Warehouses that wrap a few dozen loads of odd sizes a day have no room for a fixed wrapping machine. They need a self-propelled pallet stretch wrapping robot. Set beside a standing load, it drives round it and winds film on from pallet to top, with nobody walking along.

The buyers are packaging-equipment dealers, who sell, hire out and service it. They deliver it by van, set it up with two people and no lifting gear, and repair it with hand tools and catalogue parts. It works indoors on level, dry concrete, among people. If it drives into someone, it must stop before anything hard reaches them. If its film unit comes down on something, that must stop too. EN 415-6 applies.

This is a middle-priced machine: cost matters, but so does a breakdown on hire. The maker is a sheet-metal and welding works. It has no budget for hard moulds, and two fitters build each machine.

| Target | Value |
|---|---|
| Volume | 200 a year |
| Smallest load | half pallet, 600 x 800 mm |
| Load height, with pallet | up to 1,900 mm |
| Film's lowest edge | 130 mm above the floor or less |
| Film reel | 500 mm wide, 76 mm core, up to 250 mm across and 20 kg |
| Film pull | settable from 40 to 120 N |
| Wrapping speed | 70 m/min or more |
| Film unit, bottom to top | 30 s or less |
| Push on a straight side of the load | 200 N or less |
| Free lane round the load | 1,500 mm |
| Transport size, reel out | 2,500 x 1,400 x 1,300 mm high |
| Mass without reel | 420 kg or less |
| Supply | 24 V on board, 400 W mean, 5 h a charge; mains 100 to 240 V |

# The design

## What one lap demands

The film pulls back on the robot all the way round. Rolling drag is about 400 kg x 9.81 x 0.025 = 98 N. With up to 146 N of film pull, the wheels must push 244 N. The film unit must climb about 1.3 m in 30 s while its reel hangs out to one side. The robot must also find its own way round any load, and lie under 1,300 mm high in a van.

| Question | Chosen | Alternative | Why it loses |
|---|---|---|---|
| Following the load | sprung wheel on an arm turns the front wheels | distance sensors and powered steering | adds a motor, drive, encoder and software for a dealer to service |
| Stretching the film | braked roller | driven stretch rollers | 120 N x 1.17 m/s = 140 W on the moving carriage, with a motor and drive |
| Reaching 1,900 mm | one mast that folds | fixed mast; telescopic mast | fixed stands 2,253 high in the van; 1,000 mm stages would have to be three, as two would overlap by only 50 mm |
| Holding the carriage | worm gear | spur gear and brake | the brake must hold 461 N x 34.6 mm = 16 N m; the worm holds by itself |

## Carriage behind, batteries ahead

The film carriage hangs behind the tail, so it can come down almost to the floor. Mast, carriage and full reel put an estimated 17 kg m behind the drive axle. Two 43 kg batteries, 294 mm ahead of it, give 86 x 0.294 = 25 kg m the other way, before the chassis is counted. They stand on a 10 mm deck. Under it, a tub of 10 mm plate adds about 40 kg low down.

## Steering by touch

The kingpin is 682 mm ahead of the drive axle and carries both front wheels. The feeler arm is 755 mm long and leads by 23 degrees, so its wheel runs 295 mm ahead of the kingpin. With an arm square to the robot, the load's push would pass through the kingpin and steer nothing.

The steering spring has a rate of 8.5 N/mm. Stretched 108 mm, it pulls 915 N on a 56.6 mm lever: 52 N m, or 176 N at the feeler. Its crank is turned 36 degrees, so that the torque falls in a corner.

The right lock is 47 degrees. A 600 x 600 load needs an estimated 42, and the buffer is met at 43. If a fixed obstacle stalls the robot, the wheels' peak 90 N m / 0.125 m puts 720 N on the feeler. At the last yoke bolt, 577 mm inboard, the 50 x 30 x 3 tube, with its round corners, sees 415 N m / 5,380 mm3 = 77 MPa.

## Driving

A 24 V 500 W differential axle gives 37 N m at its two wheels together. On 250 mm wheels that is 296 N, against 244 needed. Its gearing allows 90 m/min, and the drive is set to 80 at most.

## A mast that folds and lifts

The mast is a 150 x 150 box of 3 mm steel, with a 100 mm slot for the trolley. It turns 83 degrees on a 16 mm pin. Upright, two hand spindles enter its sides and clamp it. Folded, an estimated 195 N m rests on a buffer 135 mm from the pin: 1,450 N, which a cross bar leads into the mast's sides.

Carriage and reel weigh about 47 kg, or 461 N. The lift motor's 0.64 N m x 100 x 0.47 on a 34.6 mm sprocket gives 870 N. The carriage climbs at 65 mm/s.

Four acetal rollers guide the trolley fore and aft. Four small track rollers take the sideways load. Reel moment and film pull together put about 227 + 154 = 381 N on one of them, against its rated 500.

## Keeping the film tight

A spring presses a lining on a 64 mm drum. The knob sets it from 50 to 420 N, and at a friction of 0.3 that adds 15 to 130 N of film pull. A friction washer under the reel adds an estimated 12 to 16 N and keeps the film tight on the roller. At 80 m/min the drum takes 130 x 1.33 = 173 W, so a 146 mm aluminium disc turns with it and the cover has vents.

## Stopping in time

A soft hoop stands 484 mm ahead of the steering head, but only 440 ahead of the raised tiller, by which the robot is led to its load. From 80 m/min it needs an estimated 370 mm to stop, so a hoop 100 mm shorter, with 340, would let the tiller strike. As it is, 440 - 370 = 70 mm is left for worn brakes. Among people the robot is set to 70: at most 370 x 70 / 80 = 324 mm. The long hoop takes up to 100 mm more lane in corners. It also holds the left lock to 30 degrees, as at 55 the feeler wheel would strike it; led by the tiller, the robot turns left in a radius of 682 / tan 30 = 1,181 mm. The lowered tiller's grip reaches only 1,405 - 1,370 = 35 mm ahead of the hoop, so whoever leads the robot must walk to the left of the hoop, as a heel against it stops the robot; this has to be tested. Pushed anywhere, the hoop bows and turns a rocker onto a switch. A plate under the carriage does the same on the way down. Cut to the foot's shape, it would leave 81 mm of a full reel uncovered, so it reaches 127 mm round the reel's spindle, against the reel's 125. That makes the folded machine 1,330 mm wide. Both lie, with the emergency stop, in a two-channel safety relay that cuts both drives without the processor.

## Pieces for 200 a year

| Pieces | Material | Process | What it asks of the shape |
|---|---|---|---|
| Deck, tub, frames, post | S235, 5 to 10 mm | laser, bend, weld, powder coat | flat blanks and open bends |
| Mast and its side | S235, 3 mm | laser, bend, weld | two pieces, as no punch reaches into so deep a lipped channel |
| Carriage back, foot; head cover | S235, 5 and 6; DC01, 1.5 | laser; cover also bent | flat plates, and a cover that folds to an open box |
| Shell, hood | ABS, 3 and 3.3 mm | vacuum forming | sides that lean in, no undercuts |
| Finger cups | PA12 | powder printing | glued in, as they would undercut the hood |
| Kingpin, cross axle | S355 | turning | round, welded into the head |
| Feeler and reel spindles, drum, idler stud | C45 | turning | round, from bar |
| Guide rollers, reel plugs | acetal | turning | bored from one or both ends |
| Brake block | aluminium 6061 | sawn bar, drilled | plain block |
| Tiller, feeler arm | S235 tube | bending | constant section |
| Bumper hoop | PP strip, 6 mm | bent hot | one strip, no mould |

Axle, gearmotor, wheels, chain, bearings, batteries, charger, drives and switches are bought, so a dealer can replace them from catalogues.

## Leads that move

One multicore and the lift drive's supply cross the mast hinge in slack loops. Two leads reach the carriage through an energy chain of 38 mm radius, and a welded angle parts it from the lift chain. The energy chain is fixed at half the carriage's travel, which keeps it short.

## Building and servicing

The chassis is welded and coated first, then takes axle, steering head, bumper, power units, batteries and covers. The mast is built apart: energy chain, trolley, gearmotor, lift chain, control box, carriage. It is then pinned to the post. The chain comb slides aside in its slots while the chain is laid. Two wing screws free the hood over the batteries.

## Verdict

| Target | Result |
|---|---|
| 200 a year, middle price | no hard moulds needed; not costed, nor are the two fitters' hours counted: both to be done before release |
| Half pallet | to be tested; estimated 42 degrees of a 47 degree lock |
| Load of 1,900 mm | met: film reaches 2,150 at the buffer, up to 20 less at the switch |
| Lowest edge 130 mm | met: 102 at the buffer, at most 120 at the switch |
| Reel | met: a full one starts 332 - 125 = 207 mm behind the axle; tail and mast end at 120 and 166 |
| Pull 40 to 120 N | met by calculation: about 30 to 140; friction, and how hot the drum gets, to be tested |
| 70 m/min | met: 70 as set among people, 80 at most |
| Climb in 30 s | met: 1,550 / 65 = 24 s |
| Push 200 N | 176 N with the steering straight, initial tension left out; missed as it steers back to the load: 52 / 0.233 = 223 N at 5 degrees, and more beyond. A softer spring, initial tension included, and more lead for the arm have to be worked out |
| Lane 1,500 mm | straights met, 1,270 with a full reel; corners, estimated up to 1,400, to be tested |
| Transport size | met as drawn: 2,240 x 1,330 x 1,150, with the arm at its widest; with the arm's hoop, to be checked with the steering strapped straight |
| 420 kg | not shown: estimated 380 kg, without the parts still missing; to be added up and weighed |
| 24 V, 5 h | to be tested: 2,000 of 2,640 Wh, but lead-acid gives less at this rate; the 400 W mean is to be measured too, as the wheels alone take 244 x 1.17 = 285 W at full pull |
| Mains 100 to 240 V | met by the charger |
| Two people, no lifting gear | to be tested: 195 N m is about 130 N near the tip; a van ramp that suits the 35 mm under the tub has to be worked out |
| Stop before hard contact | missed beside the hoop, where the feeler arm has no switch and, on the left, the chassis stands 346 - 314 = 32 mm and the reel's plate 415 - 314 = 101 mm further out; missed in reverse, with no switch behind; ahead, to be tested: estimated 370 of 440 mm at 80 m/min, 324 at 70 |
| Film unit stops on contact | to be tested: the plate covers a full reel, 127 against 125 mm from the spindle, and has 11.5 mm of travel, but tilts when its rim is pushed |
| EN 415-6 | not met until the missing safeguards are in; then to be checked clause by clause |

These points stay open:

- A fixed carton that juts out at the feeler's height stalls the robot, so the wheel is set where the load is flush. Otherwise the robot pushes with up to 720 N, so the drive must cut out on a stall; the dealers have yet to be asked whether setting the wheel for each load will do.
- Away from a load, the steering swings to the right onto its buffer. The arm could hit someone, so a damper must slow it that way only, as the other way it would add to the push on the load; its lag in corners has to be tested.
- The feeler arm reaches some 540 mm further out than the hoop, so nobody may stand between robot and load. Someone will, so the arm needs its own soft hoop, high enough to swing over the front one, as deep as the stopping path and switched through the same relay; its clearance at the load's corners has to be tested. In the van the steering must be strapped straight, or this hoop takes the machine past 1,400 mm wide.
- The left side, from the chassis's front corner to the reel, and the rear need switched bumpers as well, and reverse a speed at which they stop it in time.
- The mast has no counterbalance, transport lock or latch switch. Both spindles must be tightened before a run. It needs a gas spring, still to be sized, a pin to hold it folded, within reach while the hood is on, and a switch at each spindle that bars a run until both are home.
- The slot leaves the mast an open section, and its twist under full film pull needs a sum and a test, and stiffer ends if it is too much.

The model below still lacks the arm's hoop, the bumpers at left side and rear, the stall cut-out, the damper and the mast's safeguards. Each protects people, so all of them hold up its release.

design.py (build123d, millimetres) builds the pieces and their assembly, and ends with product, the parts list, where each made piece names the folder of its shop programs. Its other words: bodies: what moves as one, the first standing still; joins: how the copies of a body hold; joints: a tree, each at 0 in the pose drawn; stops: copies that meet at the end of a range; couples: gears, screws, belts and cables; followers: pushed along until they touch; rolls: how it runs on the floor; springs: their two ends; cables: drawn only; order: each copy with the way it comes from, and how far; show: about six seconds of the product at work; along: threaded on before the wire is fixed; bends: pressed aside as the other moves; yearly: how many are made in a year; spec: the ratings, loads, sizes and flows of such a product; drives: what moves each axis; tools: tool points with their payload; tolerances: datums, sizes and fits that matter, by piece. Part 1 of 5:

FILE: design.py
"""Self-propelled pallet stretch wrapper, with its mast folded for shipping."""
import functools
import math
from bisect import bisect
from itertools import accumulate, pairwise

from build123d import *

X, Y, Z = Vector(1, 0, 0), Vector(0, 1, 0), Vector(0, 0, 1)
SIDES = (-1, 1)  # left, right
CLEAR = {3: 3.4, 4: 4.5, 5: 5.5, 6: 6.6, 8: 9, 10: 11, 12: 13.5}
PITCH = {3: 0.5, 4: 0.7, 5: 0.8, 6: 1, 8: 1.25, 10: 1.5, 12: 1.75, 16: 2}
WASHER = {5: (5.3, 10, 1), 6: (6.4, 12, 1.6), 8: (8.4, 16, 1.6), 10: (10.5, 20, 2), 12: (13, 24, 2.5)}
CIRCLIP = {16: (15.2, 1, 2.2, 3.7), 17: (16.2, 1, 2.3, 3.8), 20: (19, 1.2, 2.6, 4)}  # DIN 471: groove, thickness, width, lugs
BEARING = {6000: (10, 26, 8), 6200: (10, 30, 9), 6205: (25, 52, 15)}
STANDOFF_SHANK, CLINCH_SHANK = {3: 4.2, 4: 7.1}, 5.4
LEAD_IN = 0.5
EDGE_BREAK = 0.3  # on cut edges that a hand meets


def sin(angle):
    return math.sin(math.radians(angle))


def cos(angle):
    return math.cos(math.radians(angle))


def polar(radius, angle):
    return radius * cos(angle), radius * sin(angle)


# Chassis: x = 0 at the drive axle
DECK_Z, DECK_T, HALF, DECK_TAIL = 262, 10, 346, 112
DECK_TOP = DECK_Z + DECK_T
DECK_EDGE = ((-790, 90), (-720, 240), (-640, HALF), (80, HALF), (DECK_TAIL, 310))
TUB_FRONT, TUB_REAR, TUB_Z, TUB_T, TUB_R = -488, -147, 35, 10, 16
SKIRT_T, FRAME_T, FRAME_RIM = 2, 5, 26
TUB_HALF = HALF - SKIRT_T - FRAME_T
SKIRT_HOLES = [(x, z) for x in (TUB_FRONT + 14, TUB_REAR - 14) for z in (TUB_Z + 22, DECK_Z - 11)]
TUB_MID = (TUB_FRONT + TUB_REAR) / 2
TAIL_PLATE = (5, 550, 90)
INLET_AT, INLET_CUT, INLET_SCREW, MAINS_EARTH = (-140, 220), (27.5, 32), 20, (-70, 220)  # IEC 60320 C14 inlet with a fuse drawer
OUTRIGGER_X, OUTRIGGER_Y, OUTRIGGER_Z, OUTRIGGER_T = -638, 250, 215, 4
SHELF_Y = 280  # the right one's inner edge leaves the steering buffer room to bulge
LUG, LUGS_X, SHELL_SCREW_Z = (30, 6, 32), (-495, -70), 291
AXLE_Z, SADDLE_Y, SADDLE_Z, SADDLE_BOLT, BRACKET = 125, 220, 160, 42, (160, 60)
WHEEL, WHEEL_RIM, WHEEL_W, WHEEL_Y, HUB_L = 250, 188, 55, 280, 53
WHEEL_WASHER = (52, 4)
TRACTION_MOTOR, BRAKE_END_Y = (-82, 182), -175
RELEASE_LEVER, RELEASE_TURN, RELEASE_NOTCH = (217, 12, 4), 8, (11, 20)  # pressed down, it lifts the brake so that the robot can be pushed
BATTERY, BATTERY_X, BATTERY_GAP, MAT_T = (174, 407, 216), -294, 6, 3
POLE_Y, POLE_D, POLE_H, BAY_PLAY = 165, 18, 8, 3
BATTERY_TOP = DECK_TOP + MAT_T + BATTERY[2]
BAY = (2 * BATTERY[0] + BATTERY_GAP + 2 * BAY_PLAY, BATTERY[1] + 2 * BAY_PLAY)
TIE_Y, CLAMP_BAR, BATTERY_RAIL = 245, (40, 530, 8), (20, 3, 200)
# Power units on the deck, middle and half the distance of their two screws
UNITS = {"charger": (-285, -298, 108), "drive": (-325, 298, 80), "contactor": (-160, 290, 34), "fuse": (-30, 250, 44), "junction": (-30, -250, 44),
         "relay": (-30, -318, 62), "isolator": (20, 175, 34)}
CABLE_HOLES = {"left bumper": (-440, -292), "right bumper": (-440, 292), "motor": (-72, -110), "brake": (-82, -155), "tiller": (-682, -115), "mains": (25, INLET_AT[0])}
GROMMET, LEAD_GROMMET = (25, 18), (16, 12)  # hole and bore
CLIP_H = 8  # from a wall to the middle of a cable in its clip

# Covers. Rows: height, nose, tail, half width, corner radius and bow at nose and tail
SHELL = ((256, -824, 120, 353, 70, 45, 100, 4), (365, -818, 115, 348, 70, 45, 100, 6), (410, -804, 113, 346, 70, 45, 98, 8), (442, -768, 112, 344, 70, 44, 88, 10),
         (467, -708, 110, 341, 66, 43, 84, 12), (487, -630, 107, 331, 58, 42, 58, 14), (501, -556, 104, 314, 44, 40, 22, 14), (508, -506, 95, 297, 28, 40, 2, 12))
HOOD = ((478, -525, 97, 294, 24, 36, 2, 8), (558, -444, 93, 286, 26, 36, 6, 14), (598, -393, 91, 282, 30, 36, 13, 23), (638, -330, 84, 278, 34, 38, 28, 50),
        (662, -284, 68, 267, 34, 36, 50, 80), (677, -248, 36, 224, 44, 44, 44, 58), (691, -206, -22, 140, 36, 36, 26, 32), (701, -140, -90, 30, 12, 12, 6, 6))
SHELL_RIM, SHELL_TOP, SHELL_WALL, HOOD_WALL = 276, SHELL[-1][0], 3, 3.3
SHELL_WASHER, HOOD_WASHER = 2.5, 5  # rubber, one on each side of the wall
HATCH, TRIM_R = (-478, 45, 262), 15  # front, rear and half width of the battery hatch
HOOD_SLOT, HOOD_NOTCH_X = (-172, 43), -18  # front and half width of the slot for the post; front of the notch for the mast
SHELL_NOTCH, HOOD_NOTCH = (155, 392, 136), (98, 590, 80)  # half width of the mast's notch, the height at which it narrows, and half width below
CUP, CUP_AT, CUP_DEEP = (94, 60), (-53, 585), 20  # a piece of its own, as a forming tool can't undercut
CUP_HOLES = [(CUP[0] - CUP[1]) * k / 4 for k in range(-2, 3)]  # a row of hole saw cuts
HOOD_LEAN = (HOOD[0][3] - HOOD[1][3]) / (HOOD[1][0] - HOOD[0][0])
CATCH_AT, CATCH_UP, CATCH_T, CATCH_TURN, CATCH_LEAN = (80, 235), 18, 5, 3.5, 6.5  # square to the hood's tail
CATCH_HOLES = [(-20, y) for y in (-11, 11)]

# Bumper
# The hoop is soft. Wherever it is pushed, one leg or both bow outward, and turn the rocker at their root onto its switch: 18 N and 20 mm at the nose
BUMPER_NOSE, BUMPER_R, BUMPER_T, BUMPER_Z, BUMPER_H = -1370, 314, 6, 95, 90
ROCKER, ROCKER_AT, ROCKER_BORE, ROCKER_PIN, ROCKER_LUG_T = (50, 70, 79.5), (-548, 252), 12.2, (12, 80), 12
ROCKER_FACE, ROCKER_BACK, ROCKER_LUG_Z = BUMPER_R - BUMPER_T - ROCKER_AT[1], ROCKER[0] / 2, BUMPER_Z - ROCKER[2] / 2 + ROCKER_PIN[1]
ROCK_R, ROCK_HOLE, ROCK_HEAD = 34, 16, 10  # a screw's head in a larger hole ends the swing both ways
ROCK = round(4 * math.degrees(math.asin((ROCK_HOLE - ROCK_HEAD) / 4 / ROCK_R)), 1)
PLUNGER_Y, BUMPER_SPRING_AT, SPRING_POCKET = 47, (42, -23), (17.5, 8)  # from the rocker's pin and mid-height
BAND_BOLTS, PLUNGER_TRAVEL = (-15, 15), 10
BUMPER_SPRING = dict(wire=1.6, outer=17, active_coils=9, free_length=51, fitted_length=TUB_FRONT - ROCKER_AT[0] - ROCKER_BACK + SPRING_POCKET[1], ends="closed")
BOX_FRONT, BOX_Y, BOX_T, BOX_SCREW_Y, BOX_SCREW_Z, BOX_SLOT = -604, 216, 3, 202, (75, 185), (300, 326)
RUB_STRIP, RUB_SCREW_Z = (14, 3), (70, 150, 200)

# Steering: x = 0 at the kingpin
KINGPIN_X, STEER = -682, (-30, 47)  # left and right lock; the left one keeps the feeler wheel off the hoop, and a load of 600 x 600 takes 42 to the right
FRONT_WHEEL, FRONT_RIM, FRONT_W, FRONT_Y = 200, 140, 50, 100
FRONT_Z = FRONT_WHEEL / 2
SEAL_W, TAPER_Z, TAPER_W, TOP_BEARING_Z, SHIM_T = 7, 270, 17.25, 320, 2
HOUSING_TOP, HOUSING_PCD, HOUSING_FLANGE = TOP_BEARING_Z + BEARING[6205][2], 96, 12
CRANK_Z, CRANK_T, CRANK_R, CRANK_FLAT = HOUSING_TOP + SHIM_T, 8, 70, 10
CRANK_TURN = 36  # the crank stands square to its spring in a corner: 52 N m straight ahead, 40 there, 31 at the right lock
CRANK_PIN = polar(CRANK_R, CRANK_TURN)
SPRING_Z, EYE_Y, ANCHOR_Y, POST_D = 398, -280, -310, 20
STEER_WIRE, POST_NECK, EYE_BORE = 6.5, 12, 14
HOOKS_Y = (CRANK_PIN[1] + (POST_NECK + STEER_WIRE) / 2, EYE_Y + (EYE_BORE - STEER_WIRE) / 2)  # the wire lies in the post's groove and in the eye
STEER_SPRING = dict(wire=STEER_WIRE, outer=54, active_coils=20, free_length=219, fitted_length=HOOKS_Y[0] - HOOKS_Y[1], ends="hooks")
YOKE_Z, YOKE_T, GUARD_R, GUARD_T, GUARD_Z, GUARD_ANGLE = 212, 10, 168, 4, 106, 33
GUARD_NOTCH = (5.3, 40)  # half angle and height, for the tiller's spring
TUBE, TUBE_WALL, ARM_W = 30, 3, 50
ARM_ANGLE, FEELER_R = 113, 755  # so far out that the body passes the load's corners by 100, in a lane of up to 1400
ARM_Z, ARM_BOLTS, NUT_BAR = YOKE_Z + YOKE_T + TUBE / 2, (62, 95, 178), (140, 30, 10)
ARM_START, ARM_CRANK, ARM_BEND, ARM_R, ARM_SLOPE, ARM_FALL, ARM_END = 50, 380, 30, 90, 40, 13, FEELER_R - 22
ARM_OUTER = (ARM_END - ARM_CRANK - ARM_R * (2 * sin(ARM_BEND) + sin(ARM_FALL)) - ARM_SLOPE * cos(ARM_BEND)) / cos(ARM_FALL)
ARM_END_Z = ARM_Z + ARM_R * (1 - 2 * cos(ARM_BEND) + cos(ARM_FALL)) + ARM_SLOPE * sin(ARM_BEND) - ARM_OUTER * sin(ARM_FALL)
CLAMP, CLAMP_BORE, FEELER, FEELER_W, FEELER_HUB = (50, ARM_W, 40), 20.1, 320, 90, 75
FEELER_DROP, FEELER_SET, SPINDLE_TOP = 86, 22, 200  # the height's range, and how far down it is set
CLAMP_Z, COLLAR_L = ARM_END_Z - CLAMP[2] / 2, 11.5
STOP_D, STOP_R, STOP_L = 25, 88, 36
STOP_AT = [polar(STOP_R, ARM_ANGLE - lock - side * math.degrees(math.asin((ARM_W + STOP_D) / 2 / STOP_R))) for side, lock in zip(SIDES, STEER)]
BUFFER_R, BUFFER_STROKE = 290, 20  # let go, the arm meets a rubber buffer at 43 degrees, and the right stop behind it
BUFFER_LUG, BUFFER_LUG_T = (70, 44), 12  # its width at the deck and at the buffer
SENSOR_ANGLE, SENSOR_SLOT, SENSOR_GAP = ARM_ANGLE - 43, 20, 2  # the arm comes under the corner sensor at 25 to 35 degrees, as set in its slot
CORNER_SWITCH_AT = polar(115, SENSOR_ANGLE)
PIVOT, CHEEK_Y, CHEEK_T, REST_BOLT, STOP_SCREW_Z = (-184, 86), 15.5, 6, (-146, 62), 160
REST_SLEEVE, TILLER_LUG_T = (10.3, 14), 20
TILLER_SLOPE, TILLER_TAIL, TILLER_ROOT, TILLER_R, TILLER_BEND, TILLER_LIFT = 20, 18, 105, 640, 63, 55
TAB_AT, TAB_EYE, TAB_BORE, TAB_T, TILLER_WIRE = 40, 8, 7, 4, 3.2  # the tabs of the tiller's return spring
GRIP_D, GRIP_WALL, GRIP_R, GRIP_HALF, GRIP_LOW = 22, 2, 46, 100, 15
TILLER_STEM = GRIP_LOW + 2 * GRIP_R - GRIP_D / 2
PIVOT_BORE, PENDANT_Z, PENDANT_HOLE, PENDANT_SCREWS = 12.1, 58, 9, (-20, 20)

# Mast: x = 0 on its front face, z = 0 at its foot
MAST_FOOT, FOLD = (392, 0, 668), 83
MAST_L, MAST_D, MAST_HALF, MAST_T, LIP_Y = 1950, 150, 75, 3, 50
HINGE, HINGE_D, HINGE_R, POST_Y, POST_T, POST_FRONT = (-18, 395), 16, 16.5, 28, 8, -88
POST_HOLES = [(-40, z) for z in (320, 570)]  # the plate is screwed down by them while its rim is broken
HINGE_LUG_Y, BUSH_D = POST_Y - 0.5 - POST_T, 20
BUFFER, BUFFER_X = 40, 88
REST_S, REST_BUFFER, REST_BAR = 530, (50, 20), (138, 60, 8)  # the bar leads the folded mast's 1450 N into its sides
REST_DROP = REST_BAR[2] + REST_BUFFER[1]
LOCK, LOCK_T, LOCK_TRAVEL, LOCK_Y = (69, 46), 15, 10, MAST_HALF + 1
LOCK_D, LOCK_L, LOCK_NOSE, KNOB_BUSH = 16, 18, (7, 4), 18
EARTH_STUD = (68, 315)
TRACK_X, RAIL, RAIL_S = 97, (20, 3), (5, 1905)
FOOT_T, CAP_T, CAP_FLANGE, CAP_SCREWS, END_SCREW = 5, 6, 40, (30, 111), 18
STRIP_HALF, STRIP_T, STRIP_SCREW_Y, STRIP_L = 38, 1.5, 17, MAST_L - 2 * FOOT_T - 2
STRIP_HOLES = [(MAST_D, side * STRIP_SCREW_Y, s - FOOT_T - 1) for side in SIDES for s in (END_SCREW, MAST_L - END_SCREW)]
STRIKER_S, STRIKER_L, STRIKER_X, STRIKER_TOP, STRIKER_SCREWS, STRIKER_T, STRIKER_BEVEL = 1800, 48, 124, 160, (1817, 1840), 2, 6
LOW_STRIKER, LOW_STRIKER_Y, LOW_STRIKER_SCREWS = (10, 18, 60), -65, (28, 48)
CHAIN_PITCH, CHAIN_LINKS, CHAIN_ROLLER, TEETH, TOOTH_W, CHAIN_X = 12.7, 302, 8.51, 17, 7.2, 35  # 08B-1
SPROCKET_R, CHAIN_RUN = CHAIN_PITCH / 2 / sin(180 / TEETH), (CHAIN_LINKS - TEETH) / 2 * CHAIN_PITCH
DRIVE_S, GEARBOX_X, WORM_Y, GEARBOX_BOLT = 1880, -70, -40, 31
IDLER_S, JACK_X = DRIVE_S - CHAIN_RUN, 14
CABLE_Y = 55  # the fixed cables run in the mast's left front corner, outside the chain
GLANDS, BOX_PORTS = ((-CABLE_Y, 360), (-CABLE_Y, 322), (-CABLE_Y, 1682)), ((-CABLE_Y, 1095), (-CABLE_Y, 1132), (CABLE_Y, 1064))
LIFT = 1550  # the carriage's travel
# The carriage's leads hang in an energy chain, between the right wall and an angle that parts it from the lift chain
LINK, LINK_INSIDE, LINK_R, LINK_X, LINK_Y, LINK_END, LINK_SCREWS = (12.5, 16), (10.3, 10), 38, 9.5, 59.5, 24, ((-12.5, 6), (-12.5, 18))
MOVING_END_S, LOOP_S, DIVIDER_L = 220, 200, 740
FIXED_END_S = MOVING_END_S + LIFT / 2

# Trolley and film carriage, at the bottom of their travel
TROLLEY_S, TROLLEY_X, TROLLEY_Y, TROLLEY_T, BRIDGE_T = (FOOT_T + BUFFER, 333), 55, 41, 6, 5
BRIDGE_TOP = MAST_L - CAP_T - BUFFER - LIFT
ROLLER_X, ROLLER_S, ROLLER_D, ROLLER_W, ROLLER_BEVEL, SPACER_L = (TRACK_X + MAST_D - MAST_T) / 2, (98, 300), 49, 16, 2.5, 6
SIDE_ROLLER, SIDE_ROLLER_X, SIDE_ROLLER_S, SIDE_PLAY, ROLLER_LUG = (22, 12), 118, (60, 258), 0.3, (22, 10)  # they take the reel's moment to the mast's sides
SIDE_ROLLER_OUT = MAST_HALF - MAST_T - SIDE_PLAY - SIDE_ROLLER[0] / 2 - TROLLEY_Y - TROLLEY_T
ANCHOR_S, ANCHOR_TEETH, ANCHOR_SCREWS, KEEPER_L, COMB_SLIDE, COMB_PIN = 190, 5, [(0, -20), (0, 20)], 80, 11, (8, 25)
LEAD_D, TIES_X, TIE_S, TIE_HOLE = 4.5, (105, 135), 323, 7  # the leads cross the mast's slot on the right cheek's top edge
SWITCH_X, SWITCH_S, SWITCH_T, SWITCH_SCREWS, LEVER, LEVER_LEAN, LEVER_ROLLER = 189, (85, 250), 21, (24, 58), 33, 32, 10
BACK_X, BACK_T, CARRIAGE_REAR, CARRIAGE_Y = 207, 5, 408, (-90, 120)
SOLE_S, SOLE_T, HEAD_S, HEAD_T, COVER_H, COVER_T = -226, 6, 327, 6, 55, 1.5
BACK_SCREWS, HEAD_SCREWS = [(y, s) for y in (-22, 22) for s in (75, 270)], [(y, HEAD_S - 24) for y in (-76, 100)]
TENSION_AT, IDLERS_AT, REEL_AT = (322, -10), ((262, -50), (262, 35)), (316, -288)
TRIP_T, TRIP_DROP, TRIP_SWITCH_AT, TRIP_GUIDES = 3, 22, (325, -95), ((232, 95), (385, 95), (335, -222))
TRIP_REEL_R = 127  # the plate covers a full reel, 250 across
TRIP_PIN = (8, SOLE_T + TRIP_DROP - TRIP_T)
UNIT_H, UNIT_BOLT, GRUB_Z, ROLL_GAP, JOURNAL_D = 17.5, 26.5, 14.25, 5.5, 15
ROLL_S, ROLL_D, ROLL_TUBE, SLEEVE_WALL, IDLER_D = (SOLE_S + UNIT_H + ROLL_GAP, HEAD_S - UNIT_H - ROLL_GAP), 62, (50, 3), 5.9, 30
CORE, CORE_OUT, CORE_L, FILM, FILM_D = 76, 92, 514, 500, 108
PLUG_L, PLUG_BOSS, PLUG_FLANGE, PLUG_BEVEL, PLUG_NOSE, TOP_PLUG_Z, TOP_PLUG_L = 70, 7, 15, 1, (55, 20), 290, 50
DRAG_WASHER, DRAG_SHIM = (44, 76, 3), (20, 28, 1)  # the reel drags with 12 to 16 N of film pull, and so keeps the film tight on the braked roller
DRAG_SPRING = dict(wire=2, outer=26, active_coils=4, free_length=39, fitted_length=25, ends="closed")
PLUG_Z, DRAG_SPRING_Z = DRAG_WASHER[2], DRAG_WASHER[2] + PLUG_L + DRAG_SHIM[2]
DRAG_SPRING_TOP = DRAG_SPRING_Z + DRAG_SPRING["fitted_length"]
PLUG_D, PLUG_RING, RING_GROOVE = CORE - 0.5, (70, 3.5), 4.8  # an O-ring in each plug grips the 76 mm core
RING_Z = (39, 20)
BRAKE_S, DRUM_D, DRUM_TOP, DRUM_PIN_S, DRUM_PIN_D, SHOE_L, SHOE_D, SEAT_T = 350, 64, 19, 375, 4, 12, 28, 2
FIN_D, FIN_T, FIN_THREAD, FIN_SCREWS = 146, 2, 8, [polar(23, a) for a in range(0, 360, 120)]  # a disc that turns with the drum sheds its heat
VENT, VENT_PITCH, VENTS = (5, 28), 14, 7
BRAKE_BLOCK, BRAKE_BOLT_Y, BRAKE_BORE, COVER_THREAD, BLOCK_THREAD = (50, 60, 34), 21, 38, 11, 12
BLOCK_X, SHOE_X = CARRIAGE_REAR - COVER_T - BRAKE_BLOCK[0], TENSION_AT[0] + DRUM_D / 2
BRAKE_SPRING = dict(wire=2.8, outer=18, active_coils=3.5, free_length=27.5, fitted_length=23, ends="closed")
KNOB_STUD, KNOB_TRAVEL, PHOTOCELL_AT = 25, 4, (260, 356)
SPLITTER_AT, SPLITTER_SCREW, LEAD_HOLE, PHOTOCELL_LEAD = (180, 215), 28, (180, sum(SWITCH_S) / 2), (62, 262)
KNOB_X = SHOE_X + SHOE_L + BRAKE_SPRING["fitted_length"] + SEAT_T + KNOB_STUD

# Control box on the mast's front face
CASE_S, CASE_T, CASE_LOW, CASE_DEEP = (940, 1318), 2, 36, 148
PANEL_W, PANEL_L, PANEL_HOLE = (CASE_DEEP - CASE_LOW) * math.sqrt(2), CASE_S[1] - CASE_S[0], 22.3
CASE_SCREWS = [(y, s) for y in (-50, 15) for s in (CASE_S[0] + 40, CASE_S[1] - 40)]
PANEL_SCREWS = [(u, v) for u in (20, PANEL_W - 20) for v in (12, PANEL_L - 12)]
KEY_AT, STOP_AT_PANEL, RESET_AT, DISPLAY_AT = (46, 36), (44, 262), (114, 335), (79, 100)
CONTACTS, DEEP = (40, 30), {"button": 52, "stop": 47, "key": 45, "knob": 50, "display": 24, "beacon": 12}  # contact blocks, and depths behind the panel's face
GREEN_AT, KNOBS_AT, DISPLAY, DISPLAY_SCREW = ((112, 36), (118, 262)), ((44, 185), (114, 185), (44, 335)), (124, 62), 55
BEACON_AT = (-53, 0)
BOARD, BOARD_T, BOARD_AT, STANDOFF_L = (170, 100), 1.6, (-88, 1170), 10
BOARD_HOLES = [(x, y) for x in (-80, 0, 80) for y in (-45, 45)]
LIFT_DRIVE_AT, LIFT_DRIVE_SCREW, DRIVE_STANDOFF_L = (-12, 1208), 40, 8
# The middle of each plug on the board
PLUGS = {"base": (-52, -40), "carriage": (-52, 40), "lift": (-20, 40), "stop": (-72, -22), "reset": (-56, -22), "manual": (-42, -22), "pot 3": (-29, -22), "pot 1": (-15, -40), "pot 2": (12, -40),
         "display": (28, -40), "start": (43, -40), "key": (55, -40), "beacon": (67, -40), "chain": (-68, 18), "trip": (-68, 31)}
PLUG_H = 7

STEERING = Pos(KINGPIN_X, 0, 0)
ARM = STEERING * Rot(0, 0, ARM_ANGLE)
STEER_BUFFER = ARM * Rot(0, 0, -STEER[1]) * Plane((BUFFER_R, BUFFER_STROKE - BUFFER - ARM_W / 2, ARM_Z), x_dir=-X, z_dir=Y).location  # z toward the arm, y up
TILLER = STEERING * Pos(PIVOT[0], 0, PIVOT[1]) * Rot(0, TILLER_SLOPE - 90, 0)  # z along the tube's root, x its upper side
GRIP = TILLER * Pos(TILLER_R * (1 - cos(TILLER_BEND)), 0, TILLER_ROOT + TILLER_R * sin(TILLER_BEND)) * Rot(0, TILLER_BEND, 0)
HOOD_BRACKETS = [Pos(CATCH_AT[0], side * CATCH_AT[1], SHELL_TOP) * Rot(0, 0, side * CATCH_TURN) for side in SIDES]
CATCH = Rot(0, -CATCH_LEAN, 0) * Pos(0, 0, CATCH_UP) * Rot(0, 90, 0)  # the wing screw, on its bracket
MAST = Pos(*MAST_FOOT) * Rot(0, -FOLD, 0)
SLANT = Plane((-CASE_LOW, -MAST_HALF, CASE_S[1]), x_dir=(-1, 1, 0), z_dir=(-1, -1, 0))
PANEL = MAST * SLANT.location
BOARD_PLACE = MAST * Plane((BOARD_AT[0], MAST_HALF - STANDOFF_L, BOARD_AT[1]), x_dir=Z, z_dir=-Y).location


def point(frame, *xyz):
    return (frame * Pos(*xyz)).position


def along(frame, way):
    return point(frame, *way) - frame.position


PIN_AT = point(MAST, HINGE[0], 0, HINGE[1])
POST_REAR, RAISED_FOOT = PIN_AT.X - HINGE[0], PIN_AT.Z - HINGE[1]
LOCK_AT = (POST_REAR + LOCK[0], RAISED_FOOT + LOCK[1])


def groove(d, z):
    """A circlip's groove whose lower flank lies at z."""
    return CIRCLIP[d][0], z, z + CIRCLIP[d][1] + 0.1


def steps(start, *runs):
    """Diameters and the height at which each ends, as (diameter, from, to); a groove interrupts its run."""
    out, z = [], start
    for run in runs:
        d, end, grooves = run[0], run[1], run[2:]
        for g in grooves:
            out += [(d, z, g[1]), g]
            z = g[2]
        out.append((d, z, end))
        z = end
    return out


# Turned pieces: outside and inside, as (diameter, from, to)
KINGPIN = steps(72, (40, TAPER_Z), (30.01, TAPER_Z + 20), (29.9, TOP_BEARING_Z), (25.01, CRANK_Z + CRANK_T - 1), (17.5, CRANK_Z + CRANK_T + 2), (20, CRANK_Z + CRANK_T + 22)), []
KINGPIN_SEATS = [KINGPIN[0][1], KINGPIN[0][3]]  # the nuts clamp crank and upper inner ring on the shoulder between them, and the outer ring stands 0.5 off its own
HOUSING = steps(DECK_Z, (72, DECK_TOP), (116, DECK_TOP + HOUSING_FLANGE), (72, HOUSING_TOP)), steps(DECK_Z, (61.98, TAPER_Z + TAPER_W), (46, TOP_BEARING_Z - 0.5), (51.99, HOUSING_TOP))
CROSS_AXLE = steps(0.5 - FRONT_Y - FRONT_W, (19.96, -FRONT_Y), (25, FRONT_Y), (19.96, FRONT_Y + FRONT_W - 0.5)), []
STEER_STOP = steps(0, (STOP_D, STOP_L)), []
SPRING_POST = steps(0, (POST_D, 66, (POST_NECK, SPRING_Z - CRANK_Z - CRANK_T - 4, SPRING_Z - CRANK_Z - CRANK_T + 4))), []
FEELER_SPINDLE = steps(-COLLAR_L - FEELER_HUB - 6, (19.96, SPINDLE_TOP, groove(20, -COLLAR_L - FEELER_HUB - 1.4), groove(20, -1.3), groove(20, CLAMP[2] + FEELER_DROP))), []
PIN_CLIP = POST_Y + POST_T + 0.3
HINGE_PIN = steps(-PIN_CLIP - 5, (15.95, PIN_CLIP + 5, groove(16, -PIN_CLIP - 1.1), groove(16, PIN_CLIP))), []
LOCK_SPINDLE = steps(2 - KNOB_BUSH - LOCK_L, (10, -LOCK_L - 3), (7.7, -LOCK_L), (LOCK_D, 0), (CLEAR[10] - 0.2, MAST_T + 0.5 + LOCK_NOSE[1])), []
IDLER_STUD = steps(-20, (12, -4), (9.5, 0), (30, CHAIN_X - MAST_T - 6), (16.98, CHAIN_X - MAST_T + 11, groove(17, CHAIN_X - MAST_T + 6.1))), []
GUIDE_ROLLER = steps(0, (ROLLER_D, ROLLER_W)), steps(0, (29.92, BEARING[6200][2]), (24, ROLLER_W))
TUBE_BORE = ROLL_TUBE[0] - 2 * ROLL_TUBE[1] - 0.2
LOW_JOURNAL = steps(-10, (TUBE_BORE, 0), (20, ROLL_GAP), (JOURNAL_D - 0.01, ROLL_GAP + UNIT_H - 1)), []
TOP_JOURNAL = steps(-10, (TUBE_BORE, 0), (20, ROLL_GAP), (JOURNAL_D - 0.01, DRUM_PIN_S + 4 - ROLL_S[1])), []
IDLER_L = HEAD_S - SOLE_S - 2 * SPACER_L
IDLER_TUBE = steps(0, (IDLER_D, IDLER_L)), steps(0, (25.98, BEARING[6000][2]), (24, IDLER_L - BEARING[6000][2]), (25.98, IDLER_L))
ROD_END = SPACER_L - 0.4  # short of the foot, so that the screw clamps the lower inner ring; the upper one floats, 2 off its shoulder
IDLER_ROD = steps(-ROD_END, (9.99, BEARING[6000][2]), (12, IDLER_L - BEARING[6000][2] - 2), (9.99, IDLER_L + SPACER_L)), []
REEL_SPINDLE = steps(0, (20, TOP_PLUG_Z + TOP_PLUG_L + 7, groove(20, DRAG_SPRING_TOP + DRAG_SHIM[2] - 0.05), groove(20, TOP_PLUG_Z - 1.6), groove(20, TOP_PLUG_Z + TOP_PLUG_L + 0.5))), []
RING_SEATS = [(PLUG_RING[0], z - RING_GROOVE / 2, z + RING_GROOVE / 2) for z in RING_Z]
FLANGE_PLUG = steps(0, (DRAG_WASHER[1], PLUG_BOSS), (104, PLUG_FLANGE), (PLUG_D, PLUG_L, RING_SEATS[0])), steps(0, (20.2, PLUG_L))
TOP_PLUG = steps(0, (PLUG_D, TOP_PLUG_L, RING_SEATS[1])), steps(0, (20.2, TOP_PLUG_L))
DRUM = steps(-15, (DRUM_D, DRUM_TOP), (28, DRUM_PIN_S - BRAKE_S + 4)), steps(-15, (JOURNAL_D, DRUM_PIN_S - BRAKE_S + 4))
SPRING_SEAT = steps(-5, (12.2, 0), (SHOE_D - 0.4, SEAT_T)), []

# The tiller's return spring pulls 130 N when it is up, which holds it there to 0.5 g; lowered, the tiller's weight is the stronger
TILLER_EYE = point(TILLER, TUBE / 2 + TAB_EYE, 0, TAB_AT)
KINGPIN_TAB_X, HOOK_IN_EYE = KINGPIN_X - KINGPIN[0][0][0] / 2, (TAB_BORE - TILLER_WIRE) / 2 - 0.15
TILLER_HOOKS = [Vector(x, 0, TILLER_EYE.Z) for x in (TILLER_EYE.X + HOOK_IN_EYE, KINGPIN_TAB_X - TAB_EYE - HOOK_IN_EYE)]
TILLER_SPRING = dict(wire=TILLER_WIRE, outer=28, active_coils=19, free_length=106, fitted_length=round(TILLER_HOOKS[1].X - TILLER_HOOKS[0].X, 2), ends="hooks")


# Features that many pieces share

def at(where, way):
    """The place of a part whose z axis points that way."""
    way = Vector(way).normalized()
    return Plane(where, x_dir=Y if abs(way.X) > 0.9 else X - way * way.X, z_dir=way).location


def across(y):
    """A sketch plane that shows x and z, at that y."""
    return Plane.XZ.offset(-y)


def block(x0, x1, y0, y1, z0, z1, mode=Mode.ADD):
    with Locations(((x0 + x1) / 2, (y0 + y1) / 2, (z0 + z1) / 2)):
        Box(abs(x1 - x0), abs(y1 - y0), abs(z1 - z0), mode=mode)


def pegs(d, length, way, *starts, mode=Mode.ADD):
    with Locations(*[at(start, way) for start in starts]):
        Cylinder(d / 2, length, align=(Align.CENTER, Align.CENTER, Align.MIN), mode=mode)


def holes(d, depth, way, *starts):
    pegs(d, depth, way, *starts, mode=Mode.SUBTRACT)


def drilled(d, depth, way, start):
    """A blind hole that ends in the drill's point."""
    holes(d, depth, way, start)
    with Locations(at(Vector(start) + way * depth, way)):
        Cone(d / 2, 0, 0.3 * d, align=(Align.CENTER, Align.CENTER, Align.MIN), mode=Mode.SUBTRACT)


def tapped(d, depth, way, start):
    """A blind thread, and the tap drill's hole beyond it."""
    holes(d, depth, way, start)
    drilled(round(d - PITCH[d], 1), depth + 3 * PITCH[d], way, start)


def outline(corners, radius=0):
    """A face through corners (x, y) or (x, y, radius)."""
    face = Face(Wire.make_polygon([c[:2] for c in corners]))
    for c in corners:
        if r := c[2] if len(c) > 2 else radius:
            face = face.fillet_2d(r, [min(face.vertices(), key=lambda v: math.dist((v.X, v.Y), c[:2]))])
    return face if face.normal_at().Z > 0 else -face


def folded(line, thick, radius):
    """The section of a bent sheet that lies to the left of a line."""
    points = [Vector(p) for p in line]
    ways = [(b - a).normalized() for a, b in pairwise(points)]
    lefts = [Z.cross(way) for way in ways]
    offsets = [lefts[0], *((a + b) / (1 + a.dot(b)) for a, b in pairwise(lefts)), lefts[-1]]
    turns = [None, *(a.cross(b).Z > 0 for a, b in pairwise(ways)), None]
    near = [(p.X, p.Y, 0 if left is None else radius + thick * left) for p, left in zip(points, turns)]
    far = [(p.X + o.X * thick, p.Y + o.Y * thick, 0 if left is None else radius + thick * (not left)) for p, o, left in zip(points, offsets, turns)]
    return outline(near + far[::-1])


def flank(runs, way, lead_in=LEAD_IN):
    """(radius, z) along a row of diameters; way is 1 outside and -1 in a bore. Ends and steps get a lead-in, circlip grooves stay sharp."""
    points = []
    for k, (d, z0, z1) in enumerate(runs):
        for z, other, inward in ((z0, k - 1, 1), (z1, k + 1, -1)):
            step = way * (d - runs[other][0]) / 2 if 0 <= other < len(runs) else d
            c = min(lead_in, step / 2) if step > 0.6 and z1 - z0 > 3 * lead_in else 0
            points += [(d / 2 - way * c, z), (d / 2, z + inward * c)][::inward] if c else [(d / 2, z)]
    return points


def turned(outside, inside, lead_in=LEAD_IN, nose=None):
    """The half section of a turned piece, to revolve about z; nose: the small diameter and the length of a cone at its top."""
    rim, (d, _, top) = flank(outside, 1, lead_in), outside[-1]
    if nose:
        rim[-2:] = (d / 2, top - nose[1]), (nose[0] / 2, top)
    bore = flank(inside, -1) if inside else [(0, outside[0][1]), (0, top)]
    return Plane.XZ * outline(rim + bore[::-1])


def through(rows, count):
    """Rows at even steps along the skin, on curves that pass through the given ones and never overshoot them."""
    gaps = [math.hypot(b[0] - a[0], sum(abs(v - u) for u, v in zip(a[1:4], b[1:4])) / 3) for a, b in pairwise(rows)]
    rates = [[(v - u) / h for u, v in zip(a, b)] for (a, b), h in zip(pairwise(rows), gaps)]
    slopes = [rates[0], *([2 * p * q / (p + q) if p * q > 0 else 0 for p, q in zip(a, b)] for a, b in pairwise(rates)), rates[-1]]
    run, out = [0, *accumulate(gaps)], []
    for i in range(count):
        k = min(bisect(run, s := run[-1] * i / (count - 1)), len(gaps)) - 1
        t, h = (s - run[k]) / gaps[k], gaps[k]
        out.append([(1 + 2 * t) * (1 - t) ** 2 * a + t * (1 - t) ** 2 * h * p + t * t * (3 - 2 * t) * b + t * t * (t - 1) * h * q for a, b, p, q in zip(rows[k], rows[k + 1], slopes[k], slopes[k + 1])])
    return out


def waterline(z, nose, tail, half, nose_r, tail_r, nose_bow, tail_bow):
    """Points round a level section of a cover: straight flanks, bowed ends and round corners."""
    def quarter(tip, way, r, bow):
        big = r + (bow ** 2 + (half - r) ** 2) / (2 * bow)
        turn = math.degrees(math.asin((half - r) / (big - r)))
        end = [(tip - way * big * (1 - cos(a := turn * k / 6)), big * sin(a)) for k in range(6)]
        return end + [(tip - way * (bow + r - r * cos(a := turn + (90 - turn) * k / 5)), half - r + r * sin(a)) for k in range(6)]
    front, rear = quarter(nose, -1, nose_r, nose_bow), quarter(tail, 1, tail_r, tail_bow)
    side = front + [(front[-1][0] + (rear[-1][0] - front[-1][0]) * k / 8, half) for k in range(1, 8)] + rear[::-1]
    return [Vector(x, y, z) for x, y in side + [(x, -y) for x, y in side[-2:0:-1]]]


def heading(ring, k):
    """A level section's direction: straight at the ends of its flanks, elsewhere that of the circle through three points."""
    k %= len(ring)
    if k in (11, 19, 41, 49):
        return X if k < len(ring) / 2 else -X
    before, here, after = ring[k - 1], ring[k], ring[(k + 1) % len(ring)]
    return ((after - here).normalized() * (here - before).length + (here - before).normalized() * (after - here).length).normalized()


@functools.cache
def skin(rows, wall=0.0):
    """A cover's body, lofted through its level sections; with a wall, the room inside it."""
    rings = [waterline(*row) for row in through(rows, 26)]
    last = len(rings) - 1

    def inward(i, j):
        up = rings[min(i + 1, last)][j] - rings[max(i - 1, 0)][j]
        return heading(rings[i], j).cross(up).normalized()

    def patches(ring):
        seams = [(k, heading(ring, k)) for k in (6, 11, 19, 24, 36, 41, 49, 54, 66)]  # where ends, corners and flanks meet
        ring = ring + ring
        return Wire([Edge.make_spline(ring[a:b + 1], [p * (ring[a + 1] - ring[a]).length, q * (ring[b] - ring[b - 1]).length], parameters=list(range(b - a + 1)), scale=False) for (a, p), (b, q) in pairwise(seams)])

    moved = [[p + inward(i, j) * wall for j, p in enumerate(ring)] for i, ring in enumerate(rings)]
    for i in (0, last):
        moved[i] = [Vector(p.X, p.Y, rings[i][0].Z - wall) for p in moved[i]]
    return Solid.make_loft([patches(ring) for ring in moved])


def two_screws(unit):
    x, y, half = UNITS[unit]
    return [(x - half, y), (x + half, y)]


# Chassis

def make_deck():
    with BuildPart() as deck:
        with BuildSketch(Plane.XY.offset(DECK_Z)):
            add(outline([*DECK_EDGE, *[(x, -y) for x, y in DECK_EDGE[::-1]]], 20))
            with Locations((KINGPIN_X, 0)):
                Circle(HOUSING[0][0][0] / 2 + 0.25, mode=Mode.SUBTRACT)
                with PolarLocations(HOUSING_PCD / 2, 4, 45):
                    Circle(8 / 2, mode=Mode.SUBTRACT)
                with Locations(*STOP_AT):
                    Circle(CLEAR[10] / 2, mode=Mode.SUBTRACT)
                with Locations(CORNER_SWITCH_AT):
                    SlotCenterToCenter(SENSOR_SLOT, 12.4, rotation=SENSOR_ANGLE + 90, mode=Mode.SUBTRACT)
            with Locations(*[(BATTERY_X, side * TIE_Y) for side in SIDES]):
                Circle(CLEAR[8] / 2, mode=Mode.SUBTRACT)
            with Locations(*[p for unit in UNITS for p in two_screws(unit)]):
                Circle(5 / 2, mode=Mode.SUBTRACT)
            with Locations(*CABLE_HOLES.values()):
                Circle(GROMMET[0] / 2, mode=Mode.SUBTRACT)
        extrude(amount=DECK_T)
    return deck.part


def make_tub():
    with BuildPart() as tub:
        with BuildSketch(Plane.XZ):
            add(folded([(TUB_FRONT, DECK_Z), (TUB_FRONT, TUB_Z), (TUB_REAR, TUB_Z), (TUB_REAR, DECK_Z)], TUB_T, TUB_R))
        extrude(amount=TUB_HALF, both=True)
        holes(8, TUB_T, X, *[seat.position for seat in SPRING_SEATS])
        holes(12, TUB_T, X, *[switch.position for switch in BUMPER_SWITCHES])
        holes(6, TUB_T, X, *[(TUB_FRONT, side * BOX_SCREW_Y, z) for side in SIDES for z in BOX_SCREW_Z])
    return tub.part


def make_side_frame():
    with BuildPart() as frame:
        with BuildSketch(Plane.XZ):
            with Locations((TUB_MID, (TUB_Z + DECK_Z) / 2)):
                Rectangle(TUB_REAR - TUB_FRONT, DECK_Z - TUB_Z)
                RectangleRounded(TUB_REAR - TUB_FRONT - 2 * FRAME_RIM, DECK_Z - TUB_Z - 2 * FRAME_RIM, 10, mode=Mode.SUBTRACT)
            with Locations(*SKIRT_HOLES):
                Circle(5 / 2, mode=Mode.SUBTRACT)
        extrude(amount=FRAME_T / 2, both=True)
    return frame.part


def make_skirt():
    with BuildPart() as skirt:
        with BuildSketch(Plane.XZ):
            with Locations((TUB_MID, (TUB_Z + DECK_Z) / 2)):
                RectangleRounded(TUB_REAR - TUB_FRONT, DECK_Z - TUB_Z - 1, 2)
            with Locations(*SKIRT_HOLES):
                Circle(CLEAR[5] / 2 + 0.25, mode=Mode.SUBTRACT)
        extrude(amount=SKIRT_T / 2, both=True)
    return skirt.part


def tail_outline():
    return outline([(-TAIL_PLATE[1] / 2, 0), (-TAIL_PLATE[1] / 2, -TAIL_PLATE[2], 10), (TAIL_PLATE[1] / 2, -TAIL_PLATE[2], 10), (TAIL_PLATE[1] / 2, 0)])


def make_tail_plate():
    with BuildPart() as plate:
        with BuildSketch(Plane.YZ):
            add(tail_outline())
            with Locations((INLET_AT[0], INLET_AT[1] - DECK_Z)):
                RectangleRounded(*INLET_CUT, 1.5, mode=Mode.SUBTRACT)
                with GridLocations(2 * INLET_SCREW, 0, 2, 1):
                    Circle(3 / 2, mode=Mode.SUBTRACT)
            with Locations((MAINS_EARTH[0], MAINS_EARTH[1] - DECK_Z)):
                Circle(CLEAR[6] / 2, mode=Mode.SUBTRACT)
            with Locations((BRAKE_END_Y - 0.5 - RELEASE_LEVER[2] / 2, -TAIL_PLATE[2])):
                RectangleRounded(RELEASE_NOTCH[0], 2 * RELEASE_NOTCH[1], 3, mode=Mode.SUBTRACT)
        extrude(amount=-TAIL_PLATE[0])
    return plate.part


def make_axle_bracket():
    with BuildPart() as bracket:
        with BuildSketch(Plane.XZ):
            add(folded([(-BRACKET[0] / 2, DECK_Z - SADDLE_Z), (-BRACKET[0] / 2, 0), (BRACKET[0] / 2, 0), (BRACKET[0] / 2, DECK_Z - SADDLE_Z)], TUB_T, TUB_R))
        extrude(amount=BRACKET[1] / 2, both=True)
        holes(10, TUB_T, Z, *[(k * SADDLE_BOLT, 0, 0) for k in SIDES])
    return bracket.part


def outrigger(line, inner=OUTRIGGER_Y):
    with BuildPart() as part:
        with BuildSketch(Plane.XZ):
            add(folded(line, OUTRIGGER_T, OUTRIGGER_T))
        extrude(amount=(HALF - inner) / 2, both=True)
    return part.part


def make_outrigger():
    return outrigger([(OUTRIGGER_X, DECK_Z), (OUTRIGGER_X, OUTRIGGER_Z), (TUB_FRONT, OUTRIGGER_Z), (TUB_FRONT, DECK_Z)])


def make_feeler_shelf():
    """The right outrigger is open in front, for the feeler arm to swing into"""
    return outrigger([(OUTRIGGER_X, OUTRIGGER_Z), (TUB_FRONT, OUTRIGGER_Z), (TUB_FRONT, DECK_Z)], SHELF_Y)


def make_buffer_lug():
    """It hangs under the deck, square to the feeler arm at the right lock"""
    root, toe = (width / 2 for width in BUFFER_LUG)
    with BuildPart() as lug:
        with BuildSketch():
            add(outline([(-root, DECK_Z - ARM_Z), (-toe, -toe, 8), (toe, -toe, 8), (root, DECK_Z - ARM_Z)]))
            Circle(8 / 2, mode=Mode.SUBTRACT)
        extrude(amount=-BUFFER_LUG_T)
    return lug.part


def make_shell_lug():
    with BuildPart() as lug:
        with BuildSketch(Plane.XZ):
            add(outline([(-LUG[0] / 2, 0), (LUG[0] / 2, 0), (LUG[0] / 2, LUG[2], 8), (-LUG[0] / 2, LUG[2], 8)]))
            with Locations((0, SHELL_SCREW_Z - DECK_TOP)):
                Circle(5 / 2, mode=Mode.SUBTRACT)
        extrude(amount=LUG[1] / 2, both=True)
    return lug.part


def angle_bar(leg, wall, length):
    with BuildPart() as bar:
        with BuildSketch():
            add(outline([(0, 0), (leg, 0), (leg, wall), (wall, wall), (wall, leg), (0, leg)]))
        extrude(amount=length / 2, both=True)
    return bar.part


def make_battery_rail():
    return angle_bar(*BATTERY_RAIL)


def make_battery_mat():
    with BuildPart() as mat:
        with BuildSketch():
            RectangleRounded(BAY[0] - 2, BAY[1] - 2, 8)
        extrude(amount=MAT_T)
    return mat.part


def make_battery_clamp():
    with BuildPart() as bar:
        with BuildSketch():
            RectangleRounded(*CLAMP_BAR[:2], 8)
            with GridLocations(0, 2 * TIE_Y, 1, 2):
                Circle(CLEAR[8] / 2, mode=Mode.SUBTRACT)
        extrude(amount=CLAMP_BAR[2])
    return bar.part


def make_spring_anchor():
    with BuildPart() as anchor:
        with BuildSketch(Plane.XZ):
            add(outline([(-18, DECK_TOP), (70, DECK_TOP), (18, SPRING_Z + 20, 10), (-18, SPRING_Z + 20, 10)]))
            with Locations((0, SPRING_Z)):
                Circle(CLEAR[10] / 2, mode=Mode.SUBTRACT)
        extrude(amount=DECK_T)
    return anchor.part


def make_post_plate():
    shelf = [point(MAST, -REST_DROP - drop, 0, REST_S + s) for drop, s in ((0, -25), (0, 25), (34, 25))]
    neck = point(MAST, HINGE[0] + 2, 0, HINGE[1] + 12)
    with BuildPart() as plate:
        with BuildSketch(Plane.XZ):
            add(outline([(POST_FRONT, DECK_TOP), (POST_REAR, DECK_TOP), (POST_REAR, PIN_AT.Z - 30), (PIN_AT.X + 12, PIN_AT.Z - 6), (neck.X, neck.Z), *[(p.X, p.Z) for p in shelf], (POST_FRONT, 590, 30)]))
            with Locations((PIN_AT.X, PIN_AT.Z)):
                Circle(HINGE_R)
                Circle(HINGE_D / 2 + 0.1, mode=Mode.SUBTRACT)
            with Locations(*POST_HOLES):
                Circle(CLEAR[8] / 2, mode=Mode.SUBTRACT)
        extrude(amount=POST_T / 2, both=True)
    return plate.part


def make_post_web():
    with BuildPart() as web:
        with BuildSketch(Plane.YZ):
            Rectangle(2 * POST_Y, 300, align=(Align.CENTER, Align.MIN))
        extrude(amount=POST_T)
    return web.part


def make_rest_shelf():
    with BuildPart() as shelf:
        with BuildSketch():
            Rectangle(2 * POST_Y, 50)
            Circle(8 / 2, mode=Mode.SUBTRACT)
        extrude(amount=-POST_T)
    return shelf.part


def make_lock_cheek():
    with BuildPart() as cheek:
        with BuildSketch(Plane.XZ):
            add(outline([(30, DECK_TOP), (DECK_TAIL - 4, DECK_TOP), (DECK_TAIL - 4, LOCK_AT[1] + 22, 12), (LOCK_AT[0] - 20, LOCK_AT[1] + 22, 12)]))
            with Locations(LOCK_AT):
                Circle(LOCK_D / 2, mode=Mode.SUBTRACT)
        extrude(amount=LOCK_T / 2, both=True)
    return cheek.part


def make_lock_spindle():
    """Its nose finds the hole in the mast's side, and its shoulder, at z = 0, clamps that side."""
    return plain_turned(LOCK_SPINDLE, nose=LOCK_NOSE)


# Covers

def hatch_line():
    """The left half of the shell's opening, from its front corner out through the tail."""
    return [(HATCH[0], -HATCH[2], TRIM_R), (HATCH[1], -HATCH[2], TRIM_R), (HATCH[1], -SHELL_NOTCH[0], TRIM_R), (160, -SHELL_NOTCH[0])]

def slot_line():
    """The left half of the hood's slot."""
    return [(HOOD_SLOT[0], -HOOD_SLOT[1], TRIM_R), (HOOD_NOTCH_X, -HOOD_SLOT[1], TRIM_R), (HOOD_NOTCH_X, -HOOD_NOTCH[0], TRIM_R), (160, -HOOD_NOTCH[0])]


def both_sides(half):
    return outline(half + [(c[0], -c[1], *c[2:]) for c in half[::-1]])


def notch(line, step, half):
    extrude(both_sides(line).moved(Pos(0, 0, step)), 200, mode=Mode.SUBTRACT)
    block(0, line[-1][0], -half, half, 0, step + 1, Mode.SUBTRACT)


def make_shell():
    with BuildPart() as shell:
        add(skin(SHELL))
        add(skin(SHELL, SHELL_WALL), mode=Mode.SUBTRACT)
        split(bisect_by=Plane.XY.offset(SHELL_RIM))
        notch(hatch_line(), *SHELL_NOTCH[1:])
        for side in SIDES:
            holes(CLEAR[6], 20, Y * -side, *[(x, side * (HALF + 12), SHELL_SCREW_Z) for x in LUGS_X])
        holes(CLEAR[5], 10, -Z, *[point(bracket, *p, 1) for bracket in HOOD_BRACKETS for p in CATCH_HOLES])
    return shell.part


def make_hood():
    with BuildPart() as hood:
        add(skin(HOOD))
        add(skin(HOOD, HOOD_WALL), mode=Mode.SUBTRACT)
        split(bisect_by=Plane.XY.offset(SHELL_TOP))
        notch(slot_line(), *HOOD_NOTCH[1:])
        for cup in CUPS:
            holes(CUP[1], 12, along(cup, -Z), *[point(cup, x, 0, 3) for x in CUP_HOLES])
        holes(CLEAR[8], 25, X, *[point(bracket * CATCH, 0, 0, 6.5) - X * 12 for bracket in HOOD_BRACKETS])
    return hood.part


def make_finger_cup():
    """Its rim lies flush with the hood's outside, at z = 0."""
    def dish(grow, top):
        with BuildPart() as body:
            for less_long, less_high, z in ((4, 4, top), (14, 12, -CUP_DEEP / 2), (44, 36, -CUP_DEEP - grow)):
                with BuildSketch(Plane.XY.offset(z)):
                    SlotOverall(CUP[0] - less_long + 2 * grow, CUP[1] - less_high + 2 * grow)
            loft()
        return body.part
    with BuildPart() as cup:
        with BuildSketch():
            SlotOverall(CUP[0] - 0.6, CUP[1] - 1)
        extrude(amount=-HOOD_WALL - 1)
        with BuildSketch(Plane.XY.offset(-HOOD_WALL - 0.05)):
            SlotOverall(CUP[0] + 14, CUP[1] + 14)
        extrude(amount=-2)
        add(dish(2.5, -HOOD_WALL - 1))
        add(dish(0, 0.5), mode=Mode.SUBTRACT)
    return cup.part


def make_hood_bracket():
    with BuildPart() as bracket:
        with BuildSketch(Plane.XZ):
            add(folded([(-30, 0), (0, 0), polar(CATCH_UP + 12, 90 + CATCH_LEAN)], CATCH_T, CATCH_T))
        extrude(amount=20, both=True)
        holes(5, CATCH_T, Z, *[(*p, 0) for p in CATCH_HOLES])
        holes(5, CATCH_T, along(CATCH, -Z), CATCH.position)
    return bracket.part


# Bumper

def make_bumper():
    centre = BUMPER_NOSE + BUMPER_R
    with BuildPart() as band:
        with BuildSketch():
            for r, mode in ((BUMPER_R, Mode.ADD), (BUMPER_R - BUMPER_T, Mode.SUBTRACT)):
                with Locations((centre + 500, 0)):
                    SlotCenterToCenter(1000, 2 * r, mode=mode)
            split(bisect_by=Plane.YZ.offset(ROCKER_AT[0] + ROCKER_BACK), keep=Keep.BOTTOM)
        extrude(amount=BUMPER_H / 2, both=True)
        holes(CLEAR[6], 2 * BUMPER_R, Y, *[(ROCKER_AT[0] + x, -BUMPER_R, 0) for x in BAND_BOLTS])
    return band.part


def make_bumper_rocker():
    """It turns about z; the hoop is bolted to its +y face."""
    with BuildPart() as rocker:
        block(-ROCKER_BACK, ROCKER_BACK, ROCKER_FACE - ROCKER[1], ROCKER_FACE, -ROCKER[2] / 2, ROCKER[2] / 2)
        holes(ROCKER_BORE, ROCKER[2], Z, (0, 0, -ROCKER[2] / 2))
        holes(ROCK_HOLE, ROCKER[2], Z, (0, ROCK_R, -ROCKER[2] / 2))
        holes(CLEAR[6], ROCKER[1], -Y, *[(x, ROCKER_FACE, 0) for x in BAND_BOLTS])
        drilled(*SPRING_POCKET, -X, (ROCKER_BACK, *BUMPER_SPRING_AT))
    return rocker.part


def make_rocker_lug():
    root, edge = TUB_FRONT - ROCKER_AT[0], ROCK_R + 11
    with BuildPart() as lug:
        with BuildSketch():
            add(outline([(root, -16), (root, edge), (-16, edge, 8), (-16, -16, 8)]))
            Circle(10 / 2, mode=Mode.SUBTRACT)
            with Locations(polar(ROCK_R, 90 - ROCK / 2)):
                Circle(6 / 2, mode=Mode.SUBTRACT)
        extrude(amount=ROCKER_LUG_T / 2, both=True)
    return lug.part


def make_right_bumper_box():
    with BuildPart() as box:
        with BuildSketch(Plane.XY.offset(TUB_Z)):
            add(folded([(TUB_FRONT - 6, HALF), (BOX_FRONT, HALF), (BOX_FRONT, BOX_Y), (TUB_FRONT - BOX_T, BOX_Y), (TUB_FRONT - BOX_T, BOX_SCREW_Y - 10)], BOX_T, BOX_T))
        extrude(amount=OUTRIGGER_Z - TUB_Z - 1)
        block(BOX_FRONT, BOX_FRONT + BOX_T, *BOX_SLOT, TUB_Z, BUMPER_Z + BUMPER_H / 2 + 3, Mode.SUBTRACT)
        holes(CLEAR[6], BOX_T, -X, *[(TUB_FRONT, BOX_SCREW_Y, z) for z in BOX_SCREW_Z])
        holes(4, BOX_T, X, *[(BOX_FRONT, BOX_SLOT[1] + RUB_STRIP[0] / 2, z) for z in RUB_SCREW_Z])
    return box.part


def make_left_bumper_box():
    with BuildPart() as box:
        add(make_right_bumper_box().mirror(Plane.XZ))
    return box.part


def make_rubbing_strip():
    """It keeps the hoop off the slot's raw edge."""
    with BuildPart() as strip:
        with BuildSketch(Plane.YZ):
            with Locations((0, (RUB_SCREW_Z[0] + RUB_SCREW_Z[-1]) / 2)):
                RectangleRounded(RUB_STRIP[0], RUB_SCREW_Z[-1] - RUB_SCREW_Z[0] + 24, 2)
            with Locations(*[(0, z) for z in RUB_SCREW_Z]):
                Circle(CLEAR[4] / 2, mode=Mode.SUBTRACT)
        extrude(amount=-RUB_STRIP[1])
    return strip.part


def coil(wire, outer, fitted_length, **_):
    with BuildPart() as spring:
        pegs(outer, fitted_length, Z, (0, 0, 0))
        holes(outer - 2 * wire, fitted_length, Z, (0, 0, 0))
    return spring.part


def make_bumper_spring():
    return coil(**BUMPER_SPRING)
